A group of public water utilities is about to tender jointly for small six-axis industrial arms, and I want us to bid. Their meter workshops lift used water meters out of a wash, set them on test benches and refit them. The work is wet and gritty, runs two shifts, and everything gets hosed down. Tender values are pass or fail: 6 kg at the tool with its centre of mass up to 100 mm beyond the flange, 750 mm reach to the wrist centre, at least 280°/s on every axis, at least ±150° at the base, ±0.05 mm repeatability, and IP67 all over. Volume would be 400 a year.

It bolts to pedestals they already own: four M10 threads on a 166 mm square, and two 6 mm dowels in opposite corners of a 146 mm square. The top is 240 mm wide and reaches 250 mm behind the first axis, and the fixed base mustn't overhang it. Grippers need an ISO 9409-1-40-4-M6 face, plus one 4 mm air line and four signal wires near the wrist. Our existing cabinet drives it: six 220 V servo amplifiers and two cables with M40 connectors. The arm must hold still when power drops, and keep its position count through six months in a store. Keep it under 55 kg. Their own fitters must be able to replace whatever wears regularly in the drives without splitting a joint.

Price counts for half the score, so aim to build the arm without its cabinet for 7,500 euros. We're a mid-sized machine builder with lathes, machining centres, a paint line and an assembly hall. Around us are sheet metal and welding shops, plastics moulders, sand, gravity and pressure foundries, grinders, platers, rubber cutters, a forge and the usual drive and bearing dealers.

The designer's answer:

**What a wet meter asks of six axes**

I split the reach into 55 mm from J1 to J2, 346 mm of upper arm, and a forearm of 348 mm set 35 mm above J3: 55 + 346 + √(348² + 35²) = 750.8 mm. An upper arm of 345 mm would miss 750 by 0.2 mm. The flange lies 98 mm beyond the wrist centre.

The worst steady load is the arm stretched level with 6 kg held 100 mm past the flange. At J2 the payload gives 6 × 9.81 × 0.893 = 52.6 N m. I estimate another 71 N m from the arm's own weight, so J2 must hold about 124 N m.

Repeatability decides the gears. One arc minute of backlash at J1 moves the flange 848 × 0.00029 = 0.25 mm, five times the allowance.

**Where the motors go**

| Choice | Taken | Rejected, and why |
|---|---|---|
| Motors | standard servos beside the joints, with belts for J1 to J5 | On the axis, J2's motor and gear take 124 + 57 = 181 mm, more than the 160 mm across both cheeks. At J1 a 124 mm motor doesn't fit in the 109 mm below the gear's input. Both would block the cables. Hollow frameless motors would fit, but work against the price |
| Gears | closed strain wave units | ordinary planetary gears, for their backlash |
| Links | sand castings | A billet for the upper arm, 467 × 170 × 146 mm, weighs 31 kg, and its undercut hollow can't be milled. Pressure die casting can't pull steel cores from it, and its tools are dear at 400 a year |
| Cables | inside, through the joints | outside they meet the hose and snag |

J2, J3 and J5 become forks, with belts in the left cheek and cables in the right. J6's motor lies in line with its gear inside the wrist.

**Torque, axis by axis**

The rated figure is the lesser of the gear's rating and motor torque × belt ratio × gear ratio × 0.7. Where the gear's housing turns, the gear ratio is one higher.

| Axis | Motor, belt, ratio | Speed, motor rpm | Rated N m | Steady need N m |
|---|---|---|---|---|
| J1 | 750 W, 48:30, 51 | 365°/s, 4,960 | 99 | none when level |
| J2 | 750 W, 40:32, 81 | 320°/s, 5,400 | 137 | 124 |
| J3 | 400 W, 24:24, 81 | 365°/s, 4,930 | 63 | 50 |
| J4 | 100 W, 40:40, 80 | 370°/s, 4,930 | 17.9 | 13 |
| J5 | 100 W, 30:32, 81 | 470°/s, 5,950 | 15 | 13 |
| J6 | 100 W, direct, 50 | 700°/s, 5,830 | 5.4 | load up to 91 mm off axis |

The motors run to 6,000 rpm, so J5 has almost nothing left.

J1's gear bearing carries the whole overhang. I estimate 490 N m of tilt under hard acceleration, against 580 allowed. In each fork a ball bearing on the cable side shares the load with the gear's own bearing.

J2's hardest-worked screws are the twelve M5 that hold the hub to the gear, on a 70 mm circle. The 333 N m peak gives 333 / 0.035 / 12 = 0.79 kN a screw, which needs 5.3 kN of clamping at a friction of 0.15. Class 12.9 gives about twice that; 8.8 leaves too little. The parts list must still name the class.

**Links that are also gear cases**

The links are A356 with 5 to 6 mm general walls and 2.5 mm of stock on most machined faces. The gears sit in machined seats. Spigots centre the bolted joints and diamond pins clock them, so a replaced link returns to its place.

The foot stands on four corner pads, so a pedestal that is high in the middle doesn't rock it. It has four holes, and each gets an M10 bolt. If the arm tips over one side of the foot, the two far bolts share about 490 / 0.183 = 2.7 kN, and with one of them loose the other still holds. With bolts in only two opposite corners, a single far bolt would take it all, and the arm could tip once that came loose.

J1's motor stands in a box behind the barrel. That keeps the base about 202 mm wide, and the sockets end about 216 mm behind the axis.

J1 needs a hard stop. A 16 mm stainless finger with rubber pads meets a lug on the turret just past ±170°. I expect it to yield in a full-speed runaway and be replaced, which costs less than a bent casting.

**Keeping water out of the turning gaps**

Nine double-lip seals close the joints, with their main lips toward the weather. Grit would score aluminium or plain steel, so all nine run on stainless: three on hardened journals, six on bought wear sleeves.

J1's gap faces the hose. The barrel therefore has a rim that stands 5 mm above the gap's floor, up inside the turret's disc, and the seal sits in that rim. Water drains outward before it reaches the lip.

Covers sit on 1 mm nitrile clamped to 0.8 mm. On wide lands the gasket is a 4 mm band with an eye round each hole, because small screws can't squeeze the full width.

**One harness through the arm**

The harness runs through a 28 mm tube at J1, 40 mm lined journals at J2 and J3, and a 15 mm tube at J4. J6's own leads pass a 22 mm lined journal at J5. The tubes keep it off the spinning input shafts. Brackets and cast bridges tie it between joints, so that each bend stays where it was planned.

The air hose and four signal wires end at a block behind a port in the forearm. Two lithium cells in the rear box keep the encoders counting. They lie behind a hatch and are changed one at a time.

**Pieces and how they are made**

| Pieces | Material | Process, and what it asks |
|---|---|---|
| Six links | A356 | sand cast, milled, painted; draft and 3 mm core radii |
| Seven covers | A356 | sand cast, faced, drilled |
| Wrist nose, output disc, cap | 6061-T6 | turned, milled |
| Tool flange, drive hubs | C45 | turned, drilled |
| Input shafts | 42CrMo4 | turned, keyways milled |
| Journals | stainless 420 | turned, hardened, ground |
| Base plates, hatch | 6061-T6 | laser cut; hatch recess milled |
| Motor plates | S235 | laser cut, pilots bored |
| Cable brackets | DC01, zinc plated | laser cut, bent |
| J1 tube, liners | acetal | turned |
| Gaskets | nitrile, foam | cut from sheet |

Motors, gears, belts, pulleys, bearings, seals, sockets and fasteners are bought. J2, J3, J5 and J6 use gears without a mounting flange. All four are built to order round standard gear sets, so their supply must be secured before we bid.

**Building it, and opening it again**

The J1 gear is bolted under the turret, and both are lowered into the base. Each inner link gets its gear, bearing and seals on the bench, then enters its fork. The hub and journal close the fork from outside. The motors of J1 to J5 go in with their plates and belts. The driven pulleys have no flanges, so the belt slides on from the side, and slots give ±2.5 mm for tension. The harness and covers come last.

For the belts of J2, J3 and J5 a cover comes off and the motor's plate is slackened. J4's needs the harness drawn back. J1's needs the arm off its pedestal, with the belt passed over the connector plate.

**Against the tender**

- Payload at 100 mm: holding torque not yet shown. J2 is tightest, 124 of 137 N m, and 71 of that is estimated. It has to be worked out from the model; above 84 N m J2 needs a larger gear. The tilt on the bearings of the J5 and J6 gears is to be confirmed with their maker.
- Reach: met as drawn, 55 + 346 + 349.8 = 750.8 mm of 750. The tolerances along that chain must add up to under 0.7 mm.
- Speed: met, 320°/s at the slowest axis, against 280.
- Base swing: met, ±170° for the ±150° asked.
- Repeatability and IP67: to be tested.
- Rust: missed. The tool flange, the air plug in the forearm's port and the outside screws are blackened steel; they must become stainless.
- Two shifts: to be tested. The data cables twist an estimated 1,000° a metre at J1, of 1,100 allowed. The gears' life must be worked out from the utilities' cycle.
- Pedestal: met for the four M10 on 166 mm and for size, 202 of 240 mm wide and 216 of 250 behind J1. The dowel holes, on 146 mm, lie front left and rear right; if the pedestals use the other diagonal, those corners need reaming.
- Tool face, air and signals: met, with four M6 on a 40 mm circle, a 4 mm hose and four wires.
- Cabinet: the arm has its two M40 inlets. Their 37 pins and the encoders' protocol are to be checked against it.
- Holding without power: to be tested. Every motor has a brake, and J2's must hold 124 / (81 × 1.25) = 1.2 N m. It holds through the belt, so a broken belt lets the axis fall. At rest J2's carries only 124 / 81 / 0.032 = 48 N on its pulley's 32 mm radius, so the danger is age and wear: the belts of J2 to J5 need a replacement life, set from the two-shift test, and the manual has the arm propped before one is slackened.
- Position memory: 11 months estimated, to be tested.
- Mass: I specify 47 kg, which is what my link estimates add up to. That meets 55; weigh the first arm.
- Wearing drive parts: met for the belts, without splitting a joint; J1 and J4 are slow. Missed for the lip seals, which sit inside the joints. No cheap change brings them out, so we must ask the utilities whether seals may be changed at an overhaul, with the joints split.
- 7,500 euros: not costed. Sand castings, standard servos, one journal for J2 and J3, and one arm cover for both sides serve it.

Two limits belong in the manual. With J4 more than 10° from 0° or 180°, J3 must stop at +60°, or a forearm cover meets the upper arm. At J2's rear limit the upper arm clears the turret by only about 2 mm. Both faces are as cast, and casting tolerances can close that gap: machine them, or reduce J2's range.

Still open, and not yet in the model that follows:

- Holding up its release: the replacement life of the belts that hold the arm, J2's load, the tilt on the J5 and J6 gears, the gears' life, the reach tolerances, the screw class, the stainless parts, the gap behind J2, the cabinet check, and the tests above.
- Holding up the bid only: the utilities' answers on the seals and the dowels, the supply of the four gears built to order, and the costing.

design.py (build123d, millimetres) builds the pieces and their assembly, and ends with product, the parts list, where each made piece names the folder of its shop programs. Its other words: bodies: what moves as one, the first standing still; joins: how the copies of a body hold; joints: a tree, each at 0 in the pose drawn; stops: copies that meet at the end of a range; couples: gears, screws, belts and cables; order: each copy with the way it comes from, and how far; show: about six seconds of the product at work; stands: false if it is held, hung or bolted down; mounted: what a wall, door or bench holds; yearly: how many are made in a year; spec: the ratings, loads, sizes and flows of such a product; drives: what moves each axis; tools: tool points with their payload; unit: two parts of one bought reducer or screw; harnesses: wires and cables with their ends, holds and runs, cut to length. Part 1 of 4:

FILE: design.py
"""Sealed six-axis industrial arm: 6 kg payload, 750 mm reach, 47 kg. In its forks, belts run on the left (+y) and cables on the right."""

import math
from collections import defaultdict, namedtuple
from functools import cache
from types import SimpleNamespace as Sizes

from build123d import *


# An outline runs anticlockwise, round circles and through corners that have a radius.
Round = namedtuple("Round", "x y r")
Corner = namedtuple("Corner", "x y r")
# Machined features. Each face is a plane that looks out of the metal.
Bore = namedtuple("Bore", "face steps")  # steps: (diameter, depth), each with a lead-in
Pocket = namedtuple("Pocket", "face rows height")  # the face is its floor
Drilled = namedtuple("Drilled", "face spots d depth")
Reamed = namedtuple("Reamed", "face spots d depth")
Tapped = namedtuple("Tapped", "face spots d depth")
Spotface = namedtuple("Spotface", "face spots d height")
Trough = namedtuple("Trough", "face inner outer height r")  # a ring between two diameters, with a radius in its corners; the face is its floor
Taper = namedtuple("Taper", "face d depth")  # leads a seal onto a boss; the face is the boss's end
Bell = namedtuple("Bell", "face d r")  # the rounded mouth of a bore
# A turned piece: (diameter, from, to) along z, outside, inside and for its grooves.
Turned = namedtuple("Turned", "outside inside grooves inner_grooves", defaults=((), (), ()))


def box(x0, x1, y0, y1, r):
    return [Corner(x0, y0, r), Corner(x1, y0, r), Corner(x1, y1, r), Corner(x0, y1, r)]


def polar(radius, angle, x=0, y=0):
    return x + radius * math.cos(math.radians(angle)), y + radius * math.sin(math.radians(angle))


def ring(diameter, count):
    return [polar(diameter / 2, (k + 0.5) * 360 / count) for k in range(count)]


def four(x, y):
    return [(x, y), (-x, y), (-x, -y), (x, -y)]


def shifted(spots, dx, dy):
    return [(x + dx, y + dy) for x, y in spots]


def belt_span(belt):
    """Distance between the axes of a belt's two pulleys."""
    free = belt.pitch * (belt.teeth - sum(belt.wheels) / 2)
    step = belt.pitch * (belt.wheels[0] - belt.wheels[1]) / math.pi
    return (free + math.sqrt(free**2 - 2 * step**2)) / 4


# Axes. Angles count from the upper arm upright and the forearm level.
SHOULDER_X, SHOULDER_Z, UPPER_ARM, ELBOW_RISE, FOREARM, HAND = 55, 388, 346, 35, 348, 98
ARM_BEND = 4  # between the line of the upper arm's covers and the line from J2 to J3
# The ranges are the controller's limits. While J4 is over 10 degrees from 0 or 180, it ends J3 at +60: beyond +63 a forearm cover would meet the upper arm.
POSE = {"J1": 18, "J2": -34, "J3": 4, "J4": 0, "J5": 4, "J6": 0}
RANGE = {"J1": (-170, 170), "J2": (-95, 130), "J3": (-160, 70), "J4": (-180, 180), "J5": (-130, 130), "J6": (-360, 360)}
SPEED = {"J1": 365, "J2": 320, "J3": 365, "J4": 370, "J5": 470, "J6": 700}
BELT_SIDE, CABLE_SIDE = 1, -1

# Shop sizes
DRAFT = math.tan(math.radians(1.2))
STOCK, PAD_STOCK = 2.5, 2  # on cast faces that are machined, and on the pads of the cable brackets
WALL, LIGHT_WALL, COVER_WALL = 6, 5, 4
CORE_RADIUS, CORE_REACH = 3, 8  # least radius of a core, and how far it runs out of an opening
LEAD_IN, SLIP, GRIP, TIGHT = 0.5, 0.06, 0.02, 0.08  # chamfer of seats, clearance of a spigot, interference of a bearing (N7, against a shoulder) and of a collar
MILLED_PLAY = 0.1  # round a bought spigot, in a recess that is too large for the boring head
# A dowel beside a spigot is a diamond pin. Its two lands clock the joint, and along the radius its hole may lie 0.07 off, beyond the spigot's play
DIAMOND = Sizes(play=0.03, land=0.2, across=0.8)  # of the head in its hole; land and width across as parts of the diameter
SEAL_GRIP, LIP_GRIP, SEAL_TAPER = 0.3, 0.6, 30  # of a lip seal in its bore and on its shaft, and the angle that leads it on
GASKET, GASKET_GAP = 1, 0.8  # as cut and as clamped
GASKET_BAND, GASKET_EYE = 4, 5  # on a wide land a gasket is a narrow band, which its screws can squeeze, with an eye of this radius round each hole
CORD, CORD_GROOVE, CORD_WIDTH = 1.5, 1.15, 2  # O-rings
PITCH = {3: 0.5, 4: 0.7, 5: 0.8, 6: 1, 10: 1.5}
CLEARANCE = {3: 3.4, 4: 4.5, 5: 5.5, 6: 6.6, 10: 11}
HEAD = {3: 5.5, 4: 7, 5: 8.5, 6: 10, 10: 16}  # ISO 4762
HEX_KEY = {3: 2.5, 4: 3, 5: 4, 6: 5, 10: 8}
BUTTON = {3: (5.7, 2), 4: (7.6, 2.5), 5: (9.5, 3)}  # ISO 7380: head and key
COUNTERBORE = {3: 6, 4: 7.5, 5: 9, 6: 10.5}

# Short AC servos with brake and absolute encoder, on the standard 80, 60 and 40 faces
SERVO_750 = Sizes(watts=750, torque=2.39, amps=4.4, wire=18, grams=2900, frame=80, length=124, ear=8, cap=60, cap_length=30, pilot=70, holes=ring(90, 4), screw=(6, 14), shaft=19, reach=35, key=(6, 22), plug="Mini-Fit 2x3")
SERVO_400 = Sizes(watts=400, torque=1.27, amps=2.6, wire=20, grams=1550, frame=60, length=115, ear=7, cap=50, cap_length=25, pilot=50, holes=ring(70, 4), screw=(5, 12), shaft=14, reach=30, key=(5, 20), plug="Mini-Fit 2x3")
SERVO_100 = Sizes(watts=100, torque=0.32, amps=1.1, wire=24, grams=640, frame=40, length=101, ear=5, cap=38, cap_length=26, pilot=30, holes=ring(46, 4)[::2], screw=(4, 10), shaft=8, reach=25, key=(3, 12), plug="Micro-Fit 2x3")
OUTLET = Sizes(width=8, length=8, height=6, at=[(5, -64), (-5, -75)])  # the small servo's power and encoder leads leave these hoods toward its flange
SERVO_PILOT = 2.5  # height
ENCODER_PLUG = "JST GH 6"
PLUG = {"Mini-Fit 2x3": (13.8, 9.6, 9), "JST GH 6": (8.8, 4.2, 3)}  # room in the socket

# Sealed strain wave units with crossed roller output and input bearings. The output ring stands proud of the housing
# J1 and J4 are hollow hat units, whose large bearings carry the overhang alone: 490 of 580 N m allowed at J1, 96 of 124 at J4.
# The others have no flange, so that they fit their links: the gear maker builds them to order round its standard gear sets
# (J2 high-torque 110 x 42, J3 85 x 34, J5 flat 60 x 12.5). The inputs of J1 and J2 reach 3100 and 4320 of 4800 rpm, that of J5 6350 of 7300.
# In length, output flange, gear set and back wall add up: 10.3 + 42 + 4.7 = 57 at J2, 8.5 + 34 + 3.5 = 46 at J3, 6.1 + 12.5 + 1.4 = 20 at J5.
# J5 holds 6 kg up to 140 mm beyond the flange. A dowel clocks each housing (at clock) and each output.
J2_HOLES = [polar(51, angle) for angle in range(-50, 231, 40)]  # with a gap toward the neck, for the harness
J3_HOLES = [polar(41, angle) for angle in (-23, -6, 11, 169, 186, 203)]  # in the two lugs between the shaft and the servo of J4
J5_HOLES = [polar(28, side + angle) for side in (90, 270) for angle in (-27, -13, 13, 27)]  # in the solid metal above and below the J6 servo
UNIT = {
    "J1": Sizes(kind="hollow high-torque", size=32, od=142, length=23, proud=22, holes=ring(130, 12), screw=(5, 25), grip=17, ring=110, taps=ring(84, 12), tap=6, recess=70, dowel=(5, 12), clock=(65, 0),
                ratio=50, rated=99, peak=281, grams=3700, hub=44, bore=34, ends=(-40, 26), key=0),
    "J2": Sizes(kind="flangeless high-torque", size=32, od=115, length=47, proud=10, holes=J2_HOLES, screw=(6, 45), grip=35, ring=85, taps=ring(70, 12), tap=5, recess=56, dowel=(5, 12), clock=polar(51, 10),
                ratio=80, rated=137, peak=333, grams=3000, hub=24, bore=12, ends=(-50, -4), key=4),
    "J3": Sizes(kind="flangeless", size=25, od=92, length=35, proud=11, holes=J3_HOLES, screw=(5, 35), grip=25.5, ring=70, taps=ring(56, 12), tap=4, recess=44, dowel=(4, 10), clock=polar(37, 2.5),
                ratio=80, rated=63, peak=137, grams=1600, hub=24, bore=12, ends=(-40, -4), key=4),
    "J4": Sizes(kind="hollow", size=17, od=80, length=20, proud=11, holes=ring(71, 12), screw=(4, 20), grip=13, ring=60, taps=ring(40, 12), tap=4, recess=28, dowel=(3, 8), clock=(35.5, 0),
                ratio=80, rated=22, peak=43, grams=850, hub=24, bore=19, ends=(-40, -4), key=0),
    "J5": Sizes(kind="flangeless flat", size=17, od=64, length=14, proud=6, holes=J5_HOLES, screw=(3, 16), grip=10.5, ring=45, taps=ring(34, 8), tap=3, recess=24, dowel=(3, 6), clock=(0, 28),
                ratio=80, rated=15, peak=29, grams=380, hub=15, bore=8, ends=(-17, -4), key=3),
    "J6": Sizes(kind="flangeless", size=14, od=56, length=16, proud=10, holes=ring(48, 8), screw=(3, 16), grip=11, ring=38, taps=ring(30, 6), tap=3, recess=20, dowel=(3, 6), clock=(24, 0),
                ratio=50, rated=5.4, peak=18, grams=330, hub=16, bore=8, ends=(-23.5, -12), key=3),
}
OUTPUT_CLOCK = {"J1": (42, 0), "J2": (35, 0), "J3": (28, 0), "J4": (26, 0), "J5": (17, 0), "J6": (15, 0)}
RECESS_DEPTH, EFFICIENCY, OVERLOAD = 3, 0.7, 3
# Every lip seal runs on stainless steel: on a journal, or on a wear sleeve over the turret's boss or a reducer's output
SLEEVE_WALL, SLEEVE_LENGTH = 0.25, {"J1": 15, "J2": 9, "J3": 10, "J4": 8.5, "J5": 5.7, "J6": 8}

# Round-tooth belts; wheels: teeth at the reducer and at the motor
BELT = {
    "J1": Sizes(pitch=5, width=15, teeth=87, wheels=(48, 30)),
    "J2": Sizes(pitch=5, width=15, teeth=91, wheels=(40, 32)),
    "J3": Sizes(pitch=5, width=10, teeth=96, wheels=(24, 24)),
    "J4": Sizes(pitch=3, width=9, teeth=88, wheels=(40, 40)),
    "J5": Sizes(pitch=3, width=6, teeth=121, wheels=(30, 32)),
}
TOOTH = {5: Sizes(back=1.1, land=0.57, depth=2.06, root=3, tip=1.6, flange=1, side=1), 3: Sizes(back=0.8, land=0.38, depth=1.15, root=1.8, tip=1, flange=1, side=0.5)}
SERVO = {"J1": SERVO_750, "J2": SERVO_750, "J3": SERVO_400, "J4": SERVO_100, "J5": SERVO_100, "J6": SERVO_100}
SERVO_TURN = {"J1": 180, "J2": -90, "J3": -90, "J4": -90, "J5": -90, "J6": 180}  # on its face, so that its leads come out where there is room
J2_MOTOR_X, J4_MOTOR_Y = 4, -10
MOTOR_AT = {
    "J1": (-belt_span(BELT["J1"]), 0),
    "J2": (J2_MOTOR_X, SHOULDER_Z - math.sqrt(belt_span(BELT["J2"]) ** 2 - (SHOULDER_X - J2_MOTOR_X) ** 2)),
    "J3": (0, -belt_span(BELT["J3"])),
    "J4": (J4_MOTOR_Y, ELBOW_RISE - math.sqrt(belt_span(BELT["J4"]) ** 2 - J4_MOTOR_Y**2)),
    "J5": (-belt_span(BELT["J5"]), 0),
}
# Motor plates slide in their slots to tension the belts; half: half of length and width
SMALL_PLATE = Sizes(half=(34, 21), t=5, slots=four(27.5, 8), lean=0, screw=(3, 10))
PLATE = {
    "J1": Sizes(half=(58, 41), t=6, slots=four(50, 34), lean=0, screw=(5, 14)),
    "J2": Sizes(half=(55, 40), t=6, slots=four(48, 20), lean=-68, screw=(5, 14)),
    "J3": Sizes(half=(32, 48), t=5, slots=four(16, 39), lean=90, screw=(5, 12)),
    "J4": SMALL_PLATE,
    "J5": SMALL_PLATE,
}
SLIDE, PLATE_PLAY = 2.5, 1.5  # each way along the slots, and across them

# Forked joints: half widths of the inner link, the fork's gap, the seats in the cheeks, the output face and the belt
LARGE_JOURNAL = Sizes(flange=78, t=4, pilot=56, seal=(55, 72, 7), bearing=(50, 65, 7), bore=43, holes=ring(68, 6), screw=(4, 10))
SMALL_JOURNAL = Sizes(flange=52, t=2.5, pilot=36, seal=(35, 47, 5), bearing=(30, 42, 7), bore=25, holes=ring(44, 4), screw=(3, 6))
FORK = {
    "J2": Sizes(side=49, gap=51, seat=65, out=48, belt=85.5, floor=11, seal=(85, 120, 8), flange=108, t=6, top=27, holes=ring(97, 12), screw=(5, 14), out_screw=(5, 25), bearing=(12, 32, 10), key=14, journal=LARGE_JOURNAL, head="Screw"),
    "J3": Sizes(side=58, gap=60, seat=74, out=59, belt=92, floor=9.5, seal=(70, 95, 7), flange=88, t=5, top=25, holes=ring(80, 10), screw=(4, 12), out_screw=(4, 20), bearing=(12, 32, 10), key=12, journal=LARGE_JOURNAL, head="Screw"),
    "J5": Sizes(side=42, gap=43.5, seat=51, out=42.5, belt=61, floor=6.5, seal=(45, 66, 4), flange=58, t=2.5, top=13.5, holes=ring(52, 8), screw=(3, 6), out_screw=(3, 10), bearing=(8, 16, 5), key=8, journal=SMALL_JOURNAL, head="Button screw"),
}
HUB_PILOT, HUB_SHOULDER, CIRCLIP_LAND = 2, 1.5, 1.5
LINER = Sizes(wall=1.5, collar=4)  # in each journal
CIRCLIP = {32: (33.7, 1.2), 16: (16.8, 1)}  # DIN 472: groove and thickness for a bore
KEYSEAT = {3: 1.8, 4: 2.5, 5: 3, 6: 3.5}  # DIN 6885: depth in the shaft

# Base
BARREL_D, BASE_TOP = 192, 193
FOOT, FOOT_TOP, FOOT_RELIEF, FOOT_PAD, FOOT_CORNER = 200, 19, 4, 34, 12
FLOOR_HOLES, FLOOR_SEAT, FLOOR_BOLT = four(83, 83), 18, (10, 30)
FLOOR_DOWELS, FLOOR_DOWEL = four(73, 73)[::2], (6, 10)  # reamed in two pads, for the table's dowels
DATUM_PAD = box(90, 103, FOOT_RELIEF + 1, FOOT_TOP - 1, 2)
GAUGE_PAD = box(-43, 43, FOOT_RELIEF + 1.5, FOOT_TOP + 3, 3)
GAUGE_TAPS, GAUGE_PINS = [(-34, 15), (34, 15)], [(-23, 11), (23, 11)]  # in the foot's right edge, for the zeroing gauge
EARTH_BOSS = Round(40, 29, 8)
LUG_HALF = 12
BASE_LUG = box(90, 105, 176, 191, 2)
BOX_REAR, BOX_TOP, BOX_HALF, BOX_LIP, BOX_RIM = -191, 188, 55, 5, 11
BOX_BLEND = [Corner(-97, 3 - BOX_HALF, 6), Corner(-79.5, -BOX_HALF, 16), Round(0, 0, BARREL_D / 2 - 0.2), Corner(-79.5, BOX_HALF, 16), Corner(-97, BOX_HALF - 3, 6)]  # into the barrel
BOX_EAR = box(BOX_REAR - 20, BOX_REAR + 9, 95, 105, 3)  # round the middle screws of the connector plate
UNDERSIDE, DECK, DECK_TOP = 8, 56, 66
J1_OUT, J1_WEB, J1_BELT, J1_SEAL = 135, 123, 38, (155, 175, 7)
WEIR_D, WEIR_TOP = 185, 198  # a rim that holds the J1 seal up inside the turret's disc, above the gap, so that water runs away from it
J1_CUP = [(0, J1_WEB - STOCK), (62, J1_WEB - STOCK), (66, J1_WEB + 2), (66, 138), (74, 149), (79, 154), (79, 165), (84.5, 171), (84.5, 200), (0, 200)]
# The turret's lug meets the padded stop finger just past each end of J1. The drive's peak bends its root with 90 N m, of 160 that it springs back from.
# In a runaway at full speed and load (200 J) it yields at some 13 kN and halts the turret within 10 degrees; then it is replaced
STOP = Sizes(tip=Round(-113, 0, 4), taper=6, root=-150, seat=194, t=16, holes=[(-160, 42), (-132, 42)], screw=(10, 35), pin=(10, 24), pin_at=(-158, 26))
STOP_FLANK = [polar(STOP.tip.x - x, 180 - STOP.taper, *polar(STOP.tip.r, 90 - STOP.taper, STOP.tip.x)) for x in (STOP.root, STOP.root - 7)]
STOP_FINGER = [STOP.tip, Corner(*STOP_FLANK[0], 4), Corner(STOP.root, 19, 6), Corner(-122, 33, 6), Corner(-122, 52, 6), Corner(-170, 52, 6), Corner(-170, 4, 6), Corner(STOP_FLANK[1][0], -STOP_FLANK[1][1], 6)]
STOP_PAD = Sizes(start=0.5, length=11, t=2)
STOP_LAND = box(-170, -122, BOX_TOP - 4, STOP.seat + 1.5, 2)  # on the rear box
STOP_BOSSES = [*((spot, 10, 165) for spot in STOP.holes), (STOP.pin_at, 8.5, 175)]  # inside it, so that the holes stay blind: place, radius and end
BOTTOM_PLATE = [Corner(BOX_REAR + 1, -53, 8), Corner(-71, -53, 6), Round(0, 0, 87), Corner(-71, 53, 6), Corner(BOX_REAR + 1, 53, 8)]
BOTTOM_SCREWS = [polar(81.5, a) for a in range(-125, 126, 50)] + [(x, sign * y) for sign in (1, -1) for x, y in ((-110, 47.5), (-160, 47.5), (-184.5, 25))]
REAR_PLATE = box(-55, 55, UNDERSIDE + 1, 192, 8)
REAR_SCREWS = [(y, z) for y in (49.5, -49.5) for z in range(20, 181, 40)] + [(0, 186), (0, 15)]
LID = 3  # thickness of both plates
CARRIER = Sizes(flange=116, t=5, pilot=98, bearing=(40, 52, 7), holes=ring(107, 4), screw=(4, 12))
CABLE_WINDOW = box(BOX_REAR, -150, -24, 24, 6)

# Turret
TURRET_HALF, CHEEK_R, DISC_D, DISC_LOW, DISC_TOP = 80, 66, 200, 194.5, 210
TURRET_SIDE = [Corner(-68, DISC_TOP + 1.5, 6), Corner(66, DISC_TOP + 1.5, 6), Corner(67, 274, 200), Round(SHOULDER_X, SHOULDER_Z, CHEEK_R), Corner(-63, 326, 330)]
TURRET_SCREWS = [(-62.5, 217), (60.5, 217), (81.5, 310), *(polar(CHEEK_R - 5.5, a, SHOULDER_X, SHOULDER_Z) for a in (-23, 55, 139)), (-41.5, 337)]
# Behind J2 the floor between the cheeks falls away, so that the upper arm can lie back to the end of its range
TURRET_GAP = [Corner(-100, 294, 3), Corner(-12, 312, 30), Corner(51, 314, 8), Corner(150, 246, 3), Corner(150, 480, 3), Corner(-100, 480, 3)]
TURRET_LIP = [Corner(60, 280, 2), Round(76, 289.5, 6.5), Corner(60, 312, 2)]
TURRET_RIB = [Corner(60, 202, 2), Corner(116, 202, 2), Corner(116, 225, 8), Corner(101, 238, 20), Corner(75, 290, 2), Corner(60, 290, 2)]
TURRET_LUG = box(90, 121, 199, 216, 2)
TURRET_SKIRT, SKIRT_BLEND = (93, 60, 51), 12  # a cone that blends into the disc: radius below and above, height
TURRET_BAY = [Corner(-58, 192, 8), Corner(58, 192, 8), Corner(62, 296, 8), Corner(48, 307, 8), Corner(-22, 305, 8), Corner(-49, 298, 6), Corner(-58, 262, 60)]
TURRET_NECK = [(55, 180), (110, 180), (110, 207), (68, 207), (55, 191)]  # what the bay leaves standing over the J1 boss
TURRET_BOSS, J1_PILOT, J2_PLATE_SEAT = J1_SEAL[0], 3, 60.5

# Upper arm, from J3 along its covers
ARM_HALF, ARM_R, ARM_LOBE = 85, 55, -189
NECK_X, NECK_Z = polar(UPPER_ARM, ARM_BEND - 90)
ARM_SIDE = [Round(0, 0, ARM_R), Round(0, ARM_LOBE, ARM_R)]
ARM_SCREWS = [(50, ARM_LOBE), (50, -100), (50, -7), (0, 50), (-50, -7), (-50, -100), (-50, ARM_LOBE), (0, ARM_LOBE - 50)]
NECK = [Round(NECK_X, NECK_Z, 65.5), Corner(57, -240, 200), Corner(50, -172, 16), Corner(16, -123, 20), Corner(-28, -123, 20), Corner(-52, -165, 24), Corner(-52, -215, 60), Corner(-43, -262, 120)]
NECK_FLANK = [Round(NECK_X, NECK_Z, 64), Corner(46, -240, 200), Corner(42, -174, 12), Corner(13, -127, 16), Corner(-25, -127, 16), Corner(-45, -166, 20), Corner(-45, -215, 60), Corner(-37, -262, 120)]
NECK_CREASE = 34
NECK_STOPS = [[Corner(52, -254, 2), Corner(65, -254, 2), Corner(56, -222, 3), Corner(52, -222, 1)],
              [Corner(-53, -246, 2), Corner(-43, -246, 2), Corner(-49, -200, 1), Corner(-53, -200, 1)], [Corner(-48, -274, 3), Corner(-39, -274, 2), Corner(-39, -255, 2), Corner(-52, -255, 2)]]
YOKE = [Round(0, ARM_LOBE, 52.5), Corner(52.5, -168, 16), Corner(22, -119, 20), Corner(-31, -119, 20), Corner(-52.5, -156, 20)]
J3_PLATE_SEAT = 70
NECK_CHANNEL = box(-25, 25, -28, -4, 4)  # for the harness, through the seat of the J2 reducer

# Elbow, from J3
ELBOW_REAR, ELBOW_NOSE, ELBOW_BOSS, BELLY_HALF = -68, 107, 53, 45
ELBOW_WIDTHS = [(ELBOW_REAR + 6, 47, 38), (68, 48, 41), (86, 53, 41), (ELBOW_NOSE + STOCK, 53, 41)]  # x, half width and half height at the sides of the housing round J4
ELBOW_CROWN = 8  # how much higher the crown's slopes meet
BELLY = [Corner(ELBOW_REAR + 1, -76, 9), Corner(55, -68, 10), Corner(70, -36, 70), Corner(68, 50, 9), Corner(ELBOW_REAR + 1, 50, 9)]
ELBOW_BACK = [Corner(-49, -78, 16), Corner(49, -78, 16), Corner(49, 74, 8), Corner(0, 83, 150), Corner(-49, 74, 8)]
ELBOW_SCREWS = [(43.5, -60), (43.5, 24), (43.5, 69.5), (-43.5, 69.5), (-43.5, 24), (-43.5, -60)]
ELBOW_STUD = Round(67, 23, 7.5)  # tapped, for the user's fittings
STUD_FOOT = [(46, -6), (50, -2), (55, 0)]  # its blend: (half width, inset)
ELBOW_MARK, FOREARM_MARK, J4_MARK_HALF = box(94, 106, -15.5, -8, 1.5), box(-238, -224, -50.5, -43, 1.5), 7  # the zero pads of J4
BULKHEAD, BULKHEAD_T, J4_OUT, J4_FLOOR, J4_BELT = -54, 9, 110, 9, -69
J4_SEAL, J4_BEARING = (60, 82, 7), (25, 37, 7)
ELBOW_WINDOW = box(-41, -26, -2, 24, 5)
J3_LUGS = [Corner(-60, -13.5, 3), Corner(60, -13.5, 3), Corner(60, 21.5, 3), Corner(-40, 21.5, 3), Corner(-60, 1.5, 3)]  # what the shaft and the servo of J4 leave of the seat of the J3 reducer

# Forearm, from the wrist centre
FOREARM_ROOT, FOREARM_HALF, FORK_R, ROOT_WALL = -240, 54, 36.5, 9
FOREARM_SIDE = [Corner(FOREARM_ROOT, -41, 3), Corner(-212, -48.5, 40), Corner(-135, -48, 600), Round(0, 0, FORK_R), Corner(-135, 48, 600), Corner(-212, 48.5, 40), Corner(FOREARM_ROOT, 41, 3)]
FOREARM_CROWN = 3.5
FOREARM_SCREWS = [(-227, -38.5), (-146, -44), (-79, -39.5), (-6, -33), (33, 0), (-6, 33), (-79, 39.5), (-146, 44), (-227, 38.5)]
FOREARM_EARS = [[Round(x, y, 5.5)] for x, y in FOREARM_SCREWS]
FOREARM_TAPS = [(-132, -39), (-108, -39), (-108, 39), (-132, 39)]  # for the user's fittings
FOREARM_MOUTH = [Round(-198, 0, 33), Round(0, 0, 28)]
CROTCH, SCOOP_R, SCOOP_AT = -63, 56, 55  # the scoops clear the wrist at both ends of J5
J5_PLATE_SEAT, END_CAP, END_CAP_X = 40, (52, 6), -96

# Covers: levels are (height, inset); a boss has a plateau, a dome with ribs and a dimple
# The notches for the screws of the turret and elbow covers are wide enough to leave no feather edge
DOME_STEP, RIB_WIDTH = 1.5, 3
TURRET_COVER = Sizes(height=21.5, crown=900, ridge=25, edge=3, seat=12, notch=13, foot=[Round(SHOULDER_X, SHOULDER_Z, 59), Corner(-22, 365, 150), Round(-14, 270, 4), Corner(55, 306, 200)],
                     plateau=[Round(SHOULDER_X, SHOULDER_Z, 52), Corner(-9, 365, 150), Round(-6, 291, 3), Corner(52, 317, 200)], top=26, dome=48, rise=5, eye=21, ribs=range(25, 385, 60))
ARM_COVER = Sizes(rim=8, height=21.5, bevel=21, crown=260, seat=6, notch=10, foot=[Round(0, 0, 42), Corner(-33, -62, 130), Round(0, -107, 3), Corner(33, -62, 130)],
                  plateau=[Round(0, 0, 35), Corner(-26, -56, 120), Round(0, -92, 2), Corner(26, -56, 120)], top=24, dome=32, rise=4, eye=14, ribs=range(0, 360, 60))
FOREARM_COVER = Sizes(flange=4, dome=[(3, -0.5), (8, 1.5), (12.5, 5.5), (15.5, 11), (16.5, 16)], room=[(-CORE_REACH, 3), (6, 5), (10.5, 9.5), (13, 16)], seat=2.5, notch=6,
                      panel=[Round(-170, 0, 12), Round(-53, 0, 12)], top=18, bump=15, port=[Round(-62, 0, 6.5), Round(-52, 0, 6.5)], land=4.5, land_height=12,
                      ledge=[Round(-141, 27.5, 2.5), Round(-81, 26, 2.5)], ledge_top=12)
# The block behind the forearm's oval port ends the user's lines: one for air at 6 bar and four signal cores
# The cover squeezes its foam gasket by 1.2, more than the 0.7 by which block, forearm, cover and both gaskets can stray together.
PORT_BLOCK = Sizes(rear=-84, front=-41, width=22, height=13, gasket=4, holes=[(-77, 7), (-77, -7)], grip=11, inlet=7.5, passage=3, lead_way=7)
PUSH_IN = Sizes(d=8, length=13, hose=4)
ELBOW_COVER = Sizes(seat=8, notch=13, side=[Corner(-20, -82, 12), Corner(12, -82, 12), Corner(35, -56, 16), Corner(36, 52, 30), Corner(18, 78, 20), Corner(-20, 92, 12)])

# Wrist, from its centre
WRIST_REAR, WRIST_HALF, WRIST_HIGH, WRIST_STEP, WRIST_SEAM = -50, 35, 33, 36, 44
NOSE_D, NOSE_END, NOSE_PILOT, J6_MOTOR, J6_OUT, J6_SEAL = 83, 68, 58, 40, 73, (38, 58, 4)
NOSE_SCREWS = ring(76, 12)
WRIST_ROOM, WRIST_BACK_WALL = box(-21.5, 25.5, -21.5, 21.5, 4.5), 5.5
LEAD_WAY = box(-28, -10, -11, 11, 3)  # beside the J6 servo, for its outlets and leads
OUTPUT_D, OUTPUT_START, OUTPUT_END = 74, 71.5, 85
MARK_WIDTH, MARK_LENGTH, MARK_HEIGHT = 8, 7, 5  # the zero lugs of J6
PRY_NOTCH = Sizes(width=8, depth=4, height=1.5, angle=210)  # in the seam, to lever the nose or the cap off its O-ring
TOOL_D, TOOL_COLLAR, TOOL_COLLAR_T, TOOL_SCREWS = 50, 66, 3, ring(58, 12)
TOOL_PCD, TOOL_TAP, TOOL_RECESS, TOOL_PIN = 40, 6, 25, 6  # ISO 9409-1-40-4-M6, with its spigot of 50 h8
TOOL_CLOCK = (-21, 0)
WRIST_CAP = Sizes(flange=63, t=3, pilot=47, dome=46, room=41, height=15, holes=four(11, 25.5))

# Hollow input shafts and cable tubes of J1 and J4; beyond: how far the tube stands out of the pulley
HOLLOW = {
    "J1": Sizes(flange=62, holes=ring(53, 6), screw=(4, 10), d=40, body=43, key=(3, 16), tube=(32, 28), beyond=4, collar=38),
    "J4": Sizes(flange=41, holes=ring(34, 4), screw=(3, 8), d=25, body=23, key=(3, 10), tube=(17.5, 15), beyond=3, collar=30),
}
INPUT_FLANGE, SHAFT_FLANGE, INPUT_PILOT, COLLAR_T = 7, 4, 2, 5
# A bell mouth on two spacers stands still over the turning end of the J4 tube: it keeps the harness off the rim, and steadies the tube
GUIDE = Sizes(t=8, r=15, ear=5.5, throat=14, bell=5, socket=(18, 2), holes=[(28, 0), (-28, 0)], seat=-51.5, spacer=(8, 25), screw=(4, 40))

# Electrics
SOCKET = Sizes(flange=50, t=3, barrel=40, length=20, tail=36, depth=5, insert=32, holes=four(20, 20), at=[(0, 46), (0, 102)])  # M40 flange inlets: power, encoders
CONTACT = Sizes(face=8, d=1.6, length=7, earth=9)  # the inlets have pins, so that the live cables from the cabinet end in shrouded sockets
BLIND_NUT = Sizes(shank=4.2, grip=1.4, d=6.4, length=8.2)
BOARD = Sizes(length=82, width=42, t=1.6, holes=four(37, 7), at=(0, 156), standoff=16, shank=5.4, cells=(9.5, -9.5), pegs=[(-23.25, -6), (23.25, 6)])
BOARD_OUTLINE = box(-BOARD.length / 2, BOARD.length / 2, -BOARD.width / 2, BOARD.width / 2, 2)
# The hatch over the cells is screwed down on its rim. The recess inside the rim squeezes a foam gasket by a third, with 170 N, and the hatch bows by 0.03.
HATCH = Sizes(rows=box(-44, 44, -26, 26, 6), t=6, rim=2, recess=2, gasket=3, window=box(-31, 31, -19, 19, 4), holes=four(38, 18), screw=(3, 12))
AIR_UNION = Sizes(thread=12, flats=14, nut=4, outside=9, inside=16, at=(34.5, 36))
BOND_POST = Sizes(shank=7.2, length=10, at=(-35, 106))  # on the connector plate, for its earth strap
BRACKET = Sizes(t=1.5, width=22, foot=13, bar=4, holes=[(-6, -8.5), (6, -8.5)], low=14.5, guard=21, tall=38)
FENCE = Sizes(length=77, height=14, tie=62, shield=38, shield_height=34)  # of the base's bracket: past the shaft of the J1 servo, and round behind its pulley
TIE_ARM = Sizes(width=6.5, foot=13, hole=8.7, length=53, tie=49, waist=(3.5, 4), at=-23.5)  # beside the J6 servo, for its leads
EARTH_STUD, BOND_STUD = (-172, 36, 74), (-172, 36, 90)  # in a lug on the deck: for the supply's earth, and for the strap
BOND_LUG = box(28, BOX_HALF, DECK_TOP - 4, 99, 3)
EARTH_RING, LOCK_WASHER = 0.8, (8, 4.3, 0.5)
BRIDGE = Sizes(t=5, width=20, span=140, slot=8)


# Outlines and the bodies lofted through them


def arcs(rows, inset=0, least=CORE_RADIUS):
    """Start, middle, end and radius of each arc of an outline that is set in by inset. Hollow arcs have a negative radius."""
    lines, found = [], []
    for a, b in zip(rows, rows[1:] + rows[:1]):
        ra, rb = (row.r if isinstance(row, Round) else 0 for row in (a, b))
        way = math.atan2(b.y - a.y, b.x - a.x) + math.asin((ra - rb) / math.dist(a[:2], b[:2]))
        normal = Vector(math.sin(way), -math.cos(way))
        lines.append((way, normal, normal.dot(Vector(a.x, a.y)) + ra - inset))
    for row, (way0, n0, c0), (way1, n1, c1) in zip(rows, lines[-1:] + lines, lines):
        turn = (way1 - way0) % math.tau
        radius, centre = row.r - inset, Vector(row.x, row.y)
        if isinstance(row, Corner):
            radius, turn = (max(radius, min(least, row.r)), turn) if turn < math.pi else (-row.r - inset, turn - math.tau)
            centre = Vector((c0 - radius) * n1.Y - (c1 - radius) * n0.Y, (c1 - radius) * n0.X - (c0 - radius) * n1.X) / math.sin(turn)
        found.append((*(centre + Vector(math.sin(way0 + turn * k), -math.cos(way0 + turn * k)) * radius for k in (0, 0.5, 1)), radius))
    return found


def outline(rows, inset=0, plane=Plane.XY):
    if len(rows) == 1:
        return plane * Face(Wire.make_circle(rows[0].r - inset, Plane((rows[0].x, rows[0].y, 0))))
    bends, path = arcs(rows, inset), []
    for bend, following in zip(bends, bends[1:] + bends[:1]):
        path += [Edge.make_three_point_arc(*bend[:3]), Edge.make_line(bend[2], following[0])]
    return plane * Face(Wire(path))


def slab(rows, levels, plane=Plane.XY, edges=(0, 0)):
    """An outline lofted through levels of (height, inset); edges: the radius round its first and its last face."""
    with BuildPart() as body:
        loft([outline(rows, inset, plane.offset(height)) for height, inset in levels], ruled=True)
        for (height, _), radius in zip((levels[0], levels[-1]), edges):
            if radius:
                fillet([e for e in body.edges() if abs(plane.to_local_coords(e @ 0.5).Z - height) < 0.01], radius)
    return body.part


def drafted(rows, half, edge=0, inset=0):
    """A side view, half wide to each side of the parting at y = 0, with its draft."""
    return slab(rows, [(-half, inset), (0, inset - half * DRAFT), (half, inset)], Plane.XZ, (edge, edge))


def post(plane, r, height, x=0, y=0):
    """A round cast boss that narrows away from the plane."""
    return slab([Round(x, y, r)], [(0, -abs(height) * DRAFT), (height, 0)], plane)


def scalloped(rows, wall, screws, boss, plane=Plane.XY):
    """The opening inside a rim that has a boss at each screw."""
    with BuildSketch() as opening:
        add(outline(rows, wall))
        with Locations(*screws):
            Circle(boss, mode=Mode.SUBTRACT)
    return plane * opening.faces().sort_by(SortBy.AREA)[-1]


def revolved(points, plane=Plane.XY):
    with BuildPart() as body:
        with BuildSketch(Plane(plane.origin, plane.x_dir, -plane.y_dir)):
            with BuildLine():
                Polyline(*points, close=True)
            make_face()
        revolve(axis=Axis(plane.origin, plane.z_dir))
    return body.part


def side(sign, y, x=0, z=0):
    """The plane on one side of a link, looking outward."""
    return Plane((x, sign * y, z), x_dir=(1, 0, 0), z_dir=(0, sign, 0))


def seen(sign, rows):
    """Spots or an outline of the side view, in the coordinates of that side's plane."""
    return rows if sign < 0 else [row._replace(y=-row.y) if len(row) > 2 else (row[0], -row[1]) for row in rows[::-1]]


def ahead(x, y=0, z=0):
    return Plane((x, y, z), x_dir=(0, 1, 0), z_dir=(1, 0, 0))


def behind(x, y=0, z=0):
    return Plane((x, y, z), x_dir=(0, -1, 0), z_dir=(-1, 0, 0))


def above(z, x=0, y=0):
    return Plane((x, y, z), x_dir=(1, 0, 0), z_dir=(0, 0, 1))


def below(z, x=0, y=0):
    return Plane((x, y, z), x_dir=(1, 0, 0), z_dir=(0, 0, -1))


def turned_by(plane, angle):
    return Plane(plane.location * Rot(0, 0, angle))


# Machined features


def pilot_depth(holes):
    return holes.depth + 2.5 * PITCH[holes.d]


def machine(features):
    """Cuts bores, pockets and holes into the part that is being built."""
    for cut in features:
        if isinstance(cut, Bore):
            points, top = [(0, CORE_REACH), (cut.steps[0][0] / 2 + LEAD_IN, CORE_REACH)], 0
            for d, depth in cut.steps:
                points += [(d / 2 + LEAD_IN, -top), (d / 2, -top - LEAD_IN), (d / 2, -depth)]
                top = depth
            add(revolved(points + [(0, -top)], cut.face), mode=Mode.SUBTRACT)
        elif isinstance(cut, Trough):
            with BuildSketch(Plane(cut.face.origin, cut.face.x_dir, -cut.face.y_dir)) as groove:
                with Locations((cut.inner / 2, 0)):
                    Rectangle((cut.outer - cut.inner) / 2, cut.height, align=Align.MIN)
                if cut.r:
                    fillet(groove.vertices().group_by(Axis.Y)[0], cut.r)
            revolve(groove.sketch, Axis(cut.face.origin, cut.face.z_dir), mode=Mode.SUBTRACT)
        elif isinstance(cut, Taper):
            r = cut.d / 2
            add(revolved([(r - cut.depth * math.tan(math.radians(SEAL_TAPER)), 0), (r, -cut.depth), (r + 1, -cut.depth), (r + 1, 0)], cut.face), mode=Mode.SUBTRACT)
        elif isinstance(cut, Bell):
            with BuildSketch(Plane(cut.face.origin, cut.face.x_dir, -cut.face.y_dir)) as mouth:
                Rectangle(cut.d / 2 + cut.r, cut.r, align=(Align.MIN, Align.MAX))
                with Locations((cut.d / 2 + cut.r, -cut.r)):
                    Circle(cut.r, mode=Mode.SUBTRACT)
            revolve(mouth.sketch, Axis(cut.face.origin, cut.face.z_dir), mode=Mode.SUBTRACT)
        elif isinstance(cut, Pocket):
            extrude(outline(cut.rows, 0, cut.face), amount=cut.height, dir=cut.face.z_dir, mode=Mode.SUBTRACT)
        else:
            with Locations(cut.face), Locations(*cut.spots):
                if isinstance(cut, Spotface):
                    Cylinder(cut.d / 2, cut.height, align=(Align.CENTER, Align.CENTER, Align.MIN), mode=Mode.SUBTRACT)
                else:
                    Cylinder(cut.d / 2, cut.depth, align=(Align.CENTER, Align.CENTER, Align.MAX), mode=Mode.SUBTRACT)
                if isinstance(cut, Reamed):
                    Cylinder(cut.d / 2 - 0.1, cut.depth + 0.6, align=(Align.CENTER, Align.CENTER, Align.MAX), mode=Mode.SUBTRACT)
                if isinstance(cut, Tapped):
                    Cylinder((cut.d - PITCH[cut.d]) / 2, pilot_depth(cut), align=(Align.CENTER, Align.CENTER, Align.MAX), mode=Mode.SUBTRACT)


def threads(features):
    return [{"male": False, "d": cut.d, "pitch": PITCH[cut.d], "from": cut.face.from_local_coords((x, y, 0)), "to": cut.face.from_local_coords((x, y, -cut.depth))}
            for cut in features if isinstance(cut, Tapped) for x, y in cut.spots]


def dowel_hole(face, spot, dowel):
    return Reamed(face, [spot], dowel[0], dowel[1] / 2 + 0.5)


def between(holes, gap=0):
    """The spot on a ring of holes that lies in one of its gaps."""
    return polar(math.hypot(*holes[0]), gap * 360 / len(holes))


def cored(bore):
    """The core of a through bore: it leaves stock on every seat and shoulder."""
    points, top = [(0, CORE_REACH)], CORE_REACH
    for d, depth in bore.steps:
        bottom = -depth - STOCK if depth == bore.steps[-1][1] else STOCK - depth
        points += [(d / 2 - STOCK, top), (d / 2 - STOCK, bottom)]
        top = bottom
    return revolved(points + [(0, top)], bore.face)


def section(piece):
    """Half the section of a turned piece as (radius, z), anticlockwise, with its outside corners chamfered."""
    inside = piece.inside or [(0, piece.outside[0][1], piece.outside[-1][2])]
    sharp = [Vector(d / 2, z) for d, *ends in piece.outside for z in ends] + [Vector(d / 2, z) for d, *ends in inside[::-1] for z in ends[::-1]]
    points = []
    for before, here, after in zip(sharp[-1:] + sharp, sharp, sharp[1:] + sharp[:1]):
        a, b = before - here, after - here
        size = min(LEAD_IN, 0.4 * a.length, 0.4 * b.length)
        points += [here + a.normalized() * size, here + b.normalized() * size] if here.X and b.cross(a).Z > 0 else [here]
    return [(p.X, p.Y) for p in points]


def turn(piece):
    """Adds a turned piece, with its grooves, to the part that is being built."""
    add(revolved(section(piece)))
    for grooves, way in ((piece.grooves, 2), (piece.inner_grooves, -2)):
        for d, start, end in grooves:
            add(revolved([(d / 2, start), (d / 2 + way, start), (d / 2 + way, end), (d / 2, end)]), mode=Mode.SUBTRACT)


def cord_groove(d, z):
    return d - 2 * CORD_GROOVE, z - CORD_WIDTH / 2, z + CORD_WIDTH / 2


# What each joint asks of its links


def unit_depth(axis):
    return UNIT[axis].proud + UNIT[axis].length


def inner_link_cuts(axis, x=0, z=0):
    """The link inside a fork holds the reducer on the belt side, and a bearing on the cable side, each behind a seal."""
    fork, unit, journal = FORK[axis], UNIT[axis], FORK[axis].journal
    floor, sealed = fork.side - fork.out + unit_depth(axis), journal.seal[2] + 1
    bearing, seat = sealed + 1 + journal.bearing[2], side(BELT_SIDE, fork.side - floor, x, z)
    return [
        Bore(side(BELT_SIDE, fork.side, x, z), [(fork.seal[1], fork.seal[2] + 1), (unit.od, floor), (unit.ring - 5, floor + fork.floor)]),
        Bore(side(CABLE_SIDE, fork.side, x, z), [(journal.seal[1], sealed), (journal.bearing[1] - GRIP, bearing), (journal.bearing[1] - 3, bearing + 7)]),
        Tapped(seat, unit.holes, unit.screw[0], fork.floor),
        dowel_hole(seat, unit.clock, unit.dowel),
    ]


def journal_bore(axis, x=0, z=0):
    fork = FORK[axis]
    return Bore(side(CABLE_SIDE, fork.seat, x, z), [(fork.journal.pilot, fork.seat - fork.gap)])


def cheek_cuts(axis, half, x=0, z=0):
    """The cheeks of a fork take the drive hub and the journal from outside."""
    fork = FORK[axis]
    hub, seats = side(BELT_SIDE, fork.seat, x, z), []
    for face, stub in ((hub, fork), (side(CABLE_SIDE, fork.seat, x, z), fork.journal)):
        seats += [Pocket(face, [Round(0, 0, stub.flange / 2 + 0.5)], half - fork.seat), Tapped(face, stub.holes, stub.screw[0], stub.screw[1] - stub.t + 2 * PITCH[stub.screw[0]])]
    return [Bore(hub, [(UNIT[axis].ring, fork.seat - fork.gap)]), journal_bore(axis, x, z), *seats, dowel_hole(hub, between(fork.holes), UNIT[axis].dowel)]


def plate_outline(axis):
    x, y = PLATE[axis].half
    return box(-x, x, -y, y, 7)


def plate_travel(axis):
    """The room that a motor plate needs along and across."""
    return [round(max(PLATE_PLAY, abs(reach)), 1) for reach in polar(SLIDE, PLATE[axis].lean)]


def motor_window(axis):
    """The small servo's window also passes its outlets."""
    x, y = (SERVO[axis].frame / 2 + reach + 0.5 for reach in plate_travel(axis))
    return box(-x, x, -y - OUTLET.height * (SERVO[axis] is SERVO_100), y, 5)


def plate_cuts(axis, height):
    plate, face = PLATE[axis], MOTOR_FACE[axis]
    x, y = (half + reach for half, reach in zip(plate.half, plate_travel(axis)))
    return [Pocket(face, box(-x, x, -y, y, 8.5), height), Tapped(face, plate.slots, plate.screw[0], plate.screw[1] - plate.t + 2)]


def bracket_cuts(face, height):
    return [Pocket(face, box(-BRACKET.width / 2 - 3, BRACKET.width / 2 + 3, -BRACKET.foot - 3, 3, 6.5), height), Tapped(face, BRACKET.holes, 4, 8)]


def bracket_pad(face, depth):
    return slab(box(-BRACKET.width / 2 - 1, BRACKET.width / 2 + 1, -BRACKET.foot - 1, 1, 5), [(-depth, -1), (PAD_STOCK, 0)], face)


def tie_bridge(face):
    """A web across a link, with two slots for a cable tie."""
    with BuildPart() as web:
        with BuildSketch(face):
            Rectangle(BRIDGE.width, BRIDGE.span)
            with GridLocations(0, BRIDGE.slot + BRIDGE.t, 1, 2):
                RectangleRounded(BRIDGE.slot, BRIDGE.slot, 2, mode=Mode.SUBTRACT)
        extrude(amount=-BRIDGE.t)
    return web.part


MOTOR_FACE = {
    "J1": below(DECK, *MOTOR_AT["J1"]),
    "J2": side(BELT_SIDE, J2_PLATE_SEAT, *MOTOR_AT["J2"]),
    "J3": side(BELT_SIDE, J3_PLATE_SEAT, *MOTOR_AT["J3"]),
    "J4": turned_by(behind(BULKHEAD, *MOTOR_AT["J4"]), 90),
    "J5": side(BELT_SIDE, J5_PLATE_SEAT, *MOTOR_AT["J5"]),
    "J6": ahead(J6_MOTOR),
}
BRACKET_FACE = {
    "base": below(DECK - PLATE["J1"].t, -73, -16.5),
    "turret": turned_by(side(CABLE_SIDE, 65, -6, 332), 55),
    "upper arm": turned_by(side(CABLE_SIDE, 74, -7, -104), -90),
    "elbow": turned_by(behind(BULKHEAD, -28, 11), -90),
    "forearm": side(CABLE_SIDE, FORK["J5"].seat, -84, -13.5),
    "wrist": turned_by(behind(J6_MOTOR, TIE_ARM.at, -TIE_ARM.hole), 180),
}
BRIDGE_FACE = {"upper arm": Plane(turned_by(side(CABLE_SIDE, 58, 6, -210), 90).location * Rot(0, -50, 0)), "forearm": behind(-200, -42)}


# Base

J1_BACK = J1_OUT + unit_depth("J1")
J1_BORE = Bore(above(WEIR_TOP), [(d, WEIR_TOP - z) for d, z in ((J1_SEAL[1], WEIR_TOP - J1_SEAL[2]), (TURRET_BOSS + 4, J1_BACK - J1_PILOT - 1.5), (UNIT["J1"].od + 4, J1_OUT + UNIT["J1"].proud - 1.5),
                                                               (UNIT["J1"].ring + 8, J1_OUT + J1_PILOT), (UNIT["J1"].ring, J1_OUT), (HOLLOW["J1"].flange + 7, J1_WEB - STOCK))])
CARRIER_BORE = Bore(below(DECK), [(CARRIER.pilot, DECK_TOP - DECK)])
BOTTOM_RECESS = [Corner(BOX_REAR - 14, -60, 11), Corner(-66, -60, 2), Round(0, 0, 88), Corner(-66, 60, 2), Corner(BOX_REAR - 14, 60, 11)]
FOOT_DATUM = Reamed(below(0), seen(1, FLOOR_DOWELS), *FLOOR_DOWEL)
BASE_CUTS = [
    J1_BORE,
    Trough(above(BASE_TOP), WEIR_D, BARREL_D + 13, WEIR_TOP - BASE_TOP, 0),
    Drilled(above(J1_OUT), UNIT["J1"].taps, CLEARANCE[UNIT["J1"].tap], J1_OUT - J1_WEB + STOCK),
    dowel_hole(above(J1_OUT), OUTPUT_CLOCK["J1"], UNIT["J1"].dowel),
    Pocket(above(STOP.seat), box(STOP_LAND[0].x - 4, STOP_LAND[1].x + 4, -12, BOX_HALF + 3, 6.5), STOCK + 0.5),
    Reamed(above(STOP.seat), [STOP.pin_at], STOP.pin[0], STOP.pin[1] / 2),
    Tapped(above(STOP.seat), STOP.holes, STOP.screw[0], STOP.screw[1] - STOP.t + 1.5),
    FOOT_DATUM,
    Spotface(above(FLOOR_SEAT), FLOOR_HOLES, 20, 4),
    Drilled(below(0), FLOOR_HOLES, CLEARANCE[10], FOOT_TOP + 1),
    Pocket(below(UNDERSIDE), BOTTOM_RECESS, UNDERSIDE - FOOT_RELIEF + 1),
    Tapped(below(UNDERSIDE), BOTTOM_SCREWS, 4, 7.5),
    CARRIER_BORE,
    Pocket(below(DECK), [Round(0, 0, CARRIER.flange / 2 + 3)], STOCK + 1),
    Tapped(below(DECK), CARRIER.holes, CARRIER.screw[0], DECK_TOP - DECK),
    Spotface(below(J1_WEB), UNIT["J1"].taps, 12, STOCK + 1),
    *plate_cuts("J1", STOCK + 1),
    Tapped(behind(BOX_REAR), REAR_SCREWS, 4, 7.5),
    *(Spotface(behind(*stud), [(0, 0), (7, 0)], 12, STOCK + 1) for stud in (EARTH_STUD, BOND_STUD)),
    *(Tapped(behind(*stud), [(0, 0)], 4, 9) for stud in (EARTH_STUD, BOND_STUD)),
    Tapped(side(CABLE_SIDE, FOOT / 2 + 1), GAUGE_TAPS, 5, 8),
    Reamed(side(CABLE_SIDE, FOOT / 2 + 1), GAUGE_PINS, 5, 8),
    Tapped(side(BELT_SIDE, FOOT / 2, *EARTH_BOSS[:2]), [(0, 0)], 5, 8),
]


@cache
def base_skin():
    with BuildPart() as skin:
        add(drafted(box(-FOOT / 2, FOOT / 2, -20, FOOT_TOP, 2), FOOT / 2 + 1))
        extrude(outline(box(-FOOT / 2 - 3, FOOT / 2 + 3, -FOOT / 2, FOOT / 2, FOOT_CORNER + 3), 0, above(-STOCK)), amount=40, mode=Mode.INTERSECT)
        with BuildSketch(above(FOOT_RELIEF)):  # it stands on its four corners
            Rectangle(FOOT - 2 * FOOT_PAD, 2 * FOOT)
            Rectangle(2 * FOOT, FOOT - 2 * FOOT_PAD)
        extrude(amount=-20, mode=Mode.SUBTRACT)
        with BuildSketch(Plane.XZ) as barrel:
            Polygon((0, FOOT_RELIEF), (FOOT / 2 - 0.5, FOOT_RELIEF), (FOOT / 2 - 0.5, FOOT_TOP + 1), (BARREL_D / 2, FOOT_TOP + 1), (BARREL_D / 2, WEIR_TOP + STOCK), (0, WEIR_TOP + STOCK), align=None)
            fillet(barrel.vertices().sort_by_distance((BARREL_D / 2, FOOT_TOP + 1))[0], 3)
        revolve(axis=Axis.Z)
        add(drafted(box(BOX_REAR - 20, -60, UNDERSIDE - STOCK, BOX_TOP, 6), BOX_HALF, 5))
        add(drafted(box(BOX_REAR - 20, BOX_REAR + 10, BOX_TOP - 20, BOX_TOP + BOX_LIP, 5), BOX_HALF - 1, 4))
        add(drafted(BOX_EAR, BOX_HALF + 5, 2))
        split(bisect_by=behind(BOX_REAR - STOCK), keep=Keep.BOTTOM)
        add(slab(BOX_BLEND, [(FOOT_TOP - 2, 0.1), (BOX_TOP - 0.3, 0.1)], edges=(0, 5)))
        add(drafted(BASE_LUG, LUG_HALF, 1.5))
        add(slab(STOP_LAND, [(2 - BOX_HALF, 0), (0, -BOX_HALF * DRAFT), (8, 0)], Plane.XZ, (1.5, 1.5)))
        add([drafted(DATUM_PAD, 30), drafted(GAUGE_PAD, FOOT / 2 + 1)])
        add(post(side(BELT_SIDE, 70), EARTH_BOSS.r, FOOT / 2 - 70, EARTH_BOSS.x, -EARTH_BOSS.y))
    return skin.part

@cache
def base_room():
    floor = UNDERSIDE + BOX_RIM + 1
    with BuildPart() as room:
        for low, high in ((floor, DECK - STOCK), (DECK_TOP, BOX_TOP - LIGHT_WALL)):
            add(slab([Corner(BOX_REAR + BOX_RIM - WALL + 1, -BOX_HALF, 12), Corner(-82, -BOX_HALF, 4), Round(0, 0, BARREL_D / 2), Corner(-82, BOX_HALF, 4), Corner(BOX_REAR + BOX_RIM - WALL + 1, BOX_HALF, 12)], [(low, WALL), (high, WALL)], edges=(CORE_RADIUS, CORE_RADIUS)))
        add(revolved(J1_CUP), mode=Mode.SUBTRACT)
        extrude(outline(BOTTOM_PLATE, BOX_RIM - 1, above(-CORE_REACH)), amount=CORE_REACH + floor + 1)
        extrude(outline(REAR_PLATE, BOX_RIM + 1, behind(BOX_REAR - CORE_REACH)), amount=-CORE_REACH - BOX_RIM - 5)
        add([post(above(BOX_TOP), r, end - BOX_TOP, *spot) for spot, r, end in STOP_BOSSES], mode=Mode.SUBTRACT)
        add(slab(BOND_LUG, [(-STOCK, 0), (9, 0)], ahead(BOND_STUD[0])), mode=Mode.SUBTRACT)
        extrude(outline(motor_window("J1"), 0, MOTOR_FACE["J1"].offset(5)), amount=-20)
        extrude(outline(CABLE_WINDOW, 0, above(DECK - 5)), amount=20)
        add([cored(J1_BORE), cored(CARRIER_BORE)])
    return room.part


def make_base():
    with BuildPart() as base:
        add(base_skin())
        add(base_room(), mode=Mode.SUBTRACT)
        for face in (below(0), above(WEIR_TOP), behind(BOX_REAR)):
            split(bisect_by=face, keep=Keep.BOTTOM)
        machine(BASE_CUTS)
    return base.part


# Turret

TURRET_BORE = Bore(below(J1_BACK - J1_PILOT), [(UNIT["J1"].od + MILLED_PLAY, J1_PILOT), (HOLLOW["J1"].collar, J1_PILOT + COLLAR_T), (HOLLOW["J1"].tube[1] + 3, 16)])
TURRET_LAND = box(-110, 160, DISC_TOP + 0.5, 490, 25)
TURRET_CUTS = [
    *cheek_cuts("J2", TURRET_HALF, SHOULDER_X, SHOULDER_Z),
    TURRET_BORE,
    Trough(below(WEIR_TOP + 2), TURRET_BOSS, WEIR_D + 4, WEIR_TOP + 2 - J1_BACK + J1_PILOT, 2),
    Taper(TURRET_BORE.face, TURRET_BOSS, WEIR_TOP - SLEEVE_LENGTH["J1"] - J1_BACK + J1_PILOT),  # the boss enters the J1 seal unseen, against its lip
    Tapped(below(J1_BACK), UNIT["J1"].holes, UNIT["J1"].screw[0], 10),
    dowel_hole(below(J1_BACK), UNIT["J1"].clock, UNIT["J1"].dowel),
    *plate_cuts("J2", TURRET_HALF - J2_PLATE_SEAT),
    *bracket_cuts(BRACKET_FACE["turret"], STOCK),
    *(Tapped(side(sign, TURRET_HALF), seen(sign, TURRET_SCREWS), 4, 9) for sign in (1, -1)),
]


@cache
def turret_skin():
    with BuildPart() as skin:
        add(drafted([row._replace(y=DISC_TOP - 4) for row in TURRET_SIDE[:2]] + TURRET_SIDE[2:], TURRET_HALF + STOCK))
        add(drafted(TURRET_LIP, FORK["J2"].gap - 1))
        add(drafted(TURRET_RIB, LUG_HALF - 1, 1.5))
        add(slab(TURRET_GAP, [(-FORK["J2"].gap, 0), (FORK["J2"].gap, 0)], Plane.XZ, (2, 2)), mode=Mode.SUBTRACT)
        with BuildSketch(Plane.XZ) as disc:
            low = J1_BACK - J1_PILOT - STOCK
            Polygon((0, low), (TURRET_BOSS / 2 + STOCK, low), (TURRET_BOSS / 2 + STOCK, DISC_LOW), (DISC_D / 2, DISC_LOW), (DISC_D / 2, DISC_TOP), (0, DISC_TOP), align=None)
            fillet(disc.vertices().group_by(Axis.X)[-1], 3)
        revolve(axis=Axis.Z)
        with BuildPart():
            with BuildSketch(Plane.YZ) as skirt:
                foot, top, height = TURRET_SKIRT
                rim = DISC_D / 2 - 2
                Polygon((0, DISC_TOP - 1), (rim, DISC_TOP - 1), (rim, DISC_TOP - 0.5), (foot, DISC_TOP + 1), (top, DISC_TOP + height), (0, DISC_TOP + height), align=None)
                fillet(skirt.vertices().sort_by_distance((foot, DISC_TOP + 1))[0], SKIRT_BLEND)
            revolve(axis=Axis.Z)
            Box(2 * DISC_D, 2 * TURRET_HALF - 8, 2 * SHOULDER_Z, mode=Mode.INTERSECT)
        add(drafted(TURRET_LUG, LUG_HALF, 1.5))
    return skin.part


def cheek_room(axis, sign, rows, screws, half, x=0, z=0):
    """The hollow of a cheek under its cover, with the pad that carries the hub or journal."""
    fork = FORK[axis]
    floor = fork.gap + WALL
    with BuildPart() as room:
        extrude(scalloped(seen(sign, rows), WALL, seen(sign, screws), 5, side(sign, floor)), amount=half + CORE_REACH - floor, dir=(0, sign, 0))
        pad = fork.flange / 2 + 8 if sign == BELT_SIDE else fork.journal.flange / 2
        add(post(side(sign, floor - 1, x, z), pad, fork.seat + STOCK - floor + 1), mode=Mode.SUBTRACT)
    return room.part


@cache
def turret_room():
    floor, face = FORK["J2"].gap + WALL, MOTOR_FACE["J2"]
    with BuildPart() as room:
        add([cheek_room("J2", sign, TURRET_SIDE, TURRET_SCREWS, TURRET_HALF, SHOULDER_X, SHOULDER_Z) for sign in (1, -1)])
        extrude(outline(box(-80, 80, -50, 60, 3), 0, face.offset(STOCK)), amount=-15, mode=Mode.SUBTRACT)  # the motor's wall
        add(bracket_pad(BRACKET_FACE["turret"], 10), mode=Mode.SUBTRACT)
        add(slab(TURRET_BAY, [(8.5 - J2_PLATE_SEAT, 0), (floor + 12, 0)], Plane.XZ, (4, 4)) - revolved(TURRET_NECK))
        extrude(outline(motor_window("J2"), 0, face.offset(5)), amount=-20)
        add([cored(bore) for bore in TURRET_CUTS if isinstance(bore, Bore)])
    return room.part


def make_turret():
    with BuildPart() as turret:
        add(turret_skin())
        add(turret_room(), mode=Mode.SUBTRACT)
        machine([Pocket(side(sign, TURRET_HALF), seen(sign, TURRET_LAND), 2 * STOCK) for sign in (1, -1)])
        split(bisect_by=TURRET_BORE.face, keep=Keep.BOTTOM)
        machine(TURRET_CUTS)
    return turret.part


# Upper arm

NECK_LAND = {sign: Pocket(side(sign, FORK["J2"].side, NECK_X, NECK_Z), [Round(0, 0, 70)], 2 * STOCK) for sign in (1, -1)}
ARM_CUTS = [
    *inner_link_cuts("J2", NECK_X, NECK_Z),
    *cheek_cuts("J3", ARM_HALF),
    *plate_cuts("J3", ARM_HALF - J3_PLATE_SEAT),
    *bracket_cuts(BRACKET_FACE["upper arm"], STOCK),
    *(Tapped(side(sign, ARM_HALF), seen(sign, ARM_SCREWS), 4, 9) for sign in (1, -1)),
]


def neck(inset, half):
    """The arm's body: it swells from the flanks to a crease on each side."""
    stations = [(NECK_FLANK, -half, 0), (NECK, inset / 2 - NECK_CREASE, 0), (NECK, 0, -NECK_CREASE * DRAFT), (NECK, NECK_CREASE - inset / 2, 0), (NECK_FLANK, half, 0)]
    with BuildPart() as body:
        loft([outline(rows, inset + swell, Plane.XZ.offset(y)) for rows, y, swell in stations], ruled=True)
    return body.part


@cache
def upper_arm_skin():
    gap, outer = FORK["J3"].gap, ARM_HALF + STOCK
    with BuildPart() as skin:
        add(neck(0, FORK["J2"].side))
        add(drafted([Round(NECK_X, NECK_Z, 63)], FORK["J2"].side + STOCK))
        add(drafted(YOKE, gap + 4))
        add([drafted(stop, NECK_CREASE - 2) for stop in NECK_STOPS])
        add([slab(seen(sign, ARM_SIDE), [(gap, (gap - outer) * DRAFT), (outer, 0)], side(sign, 0), (2, 0)) for sign in (1, -1)])
    return skin.part


@cache
def upper_arm_room():
    fork, face = FORK["J2"], MOTOR_FACE["J3"]
    with BuildPart() as room:
        add([cheek_room("J3", sign, ARM_SIDE, ARM_SCREWS, ARM_HALF) for sign in (1, -1)])
        extrude(outline(box(-60, 60, -52, 80, 3), 0, face.offset(STOCK)), amount=-15, mode=Mode.SUBTRACT)  # the motor's wall
        add(bracket_pad(BRACKET_FACE["upper arm"], 10), mode=Mode.SUBTRACT)
        add(neck(WALL, fork.side - WALL))
        add(slab(YOKE, [(-J3_PLATE_SEAT + 8, WALL), (0, WALL - 1), (FORK["J3"].gap + WALL + 5, WALL)], Plane.XZ, (4, 4)))
        cup = fork.side - fork.out + unit_depth("J2") + fork.floor
        add(post(side(BELT_SIDE, fork.side, NECK_X, NECK_Z), 65, -cup), mode=Mode.SUBTRACT)
        extrude(outline(NECK_CHANNEL, 0, above(NECK_Z, NECK_X)), amount=70)
        add(post(side(CABLE_SIDE, fork.side, NECK_X, NECK_Z), 40, -19), mode=Mode.SUBTRACT)
        add(tie_bridge(BRIDGE_FACE["upper arm"]), mode=Mode.SUBTRACT)
        extrude(outline(motor_window("J3"), 0, face.offset(5)), amount=-20)
        add([cored(bore) for bore in ARM_CUTS if isinstance(bore, Bore)])
    return room.part
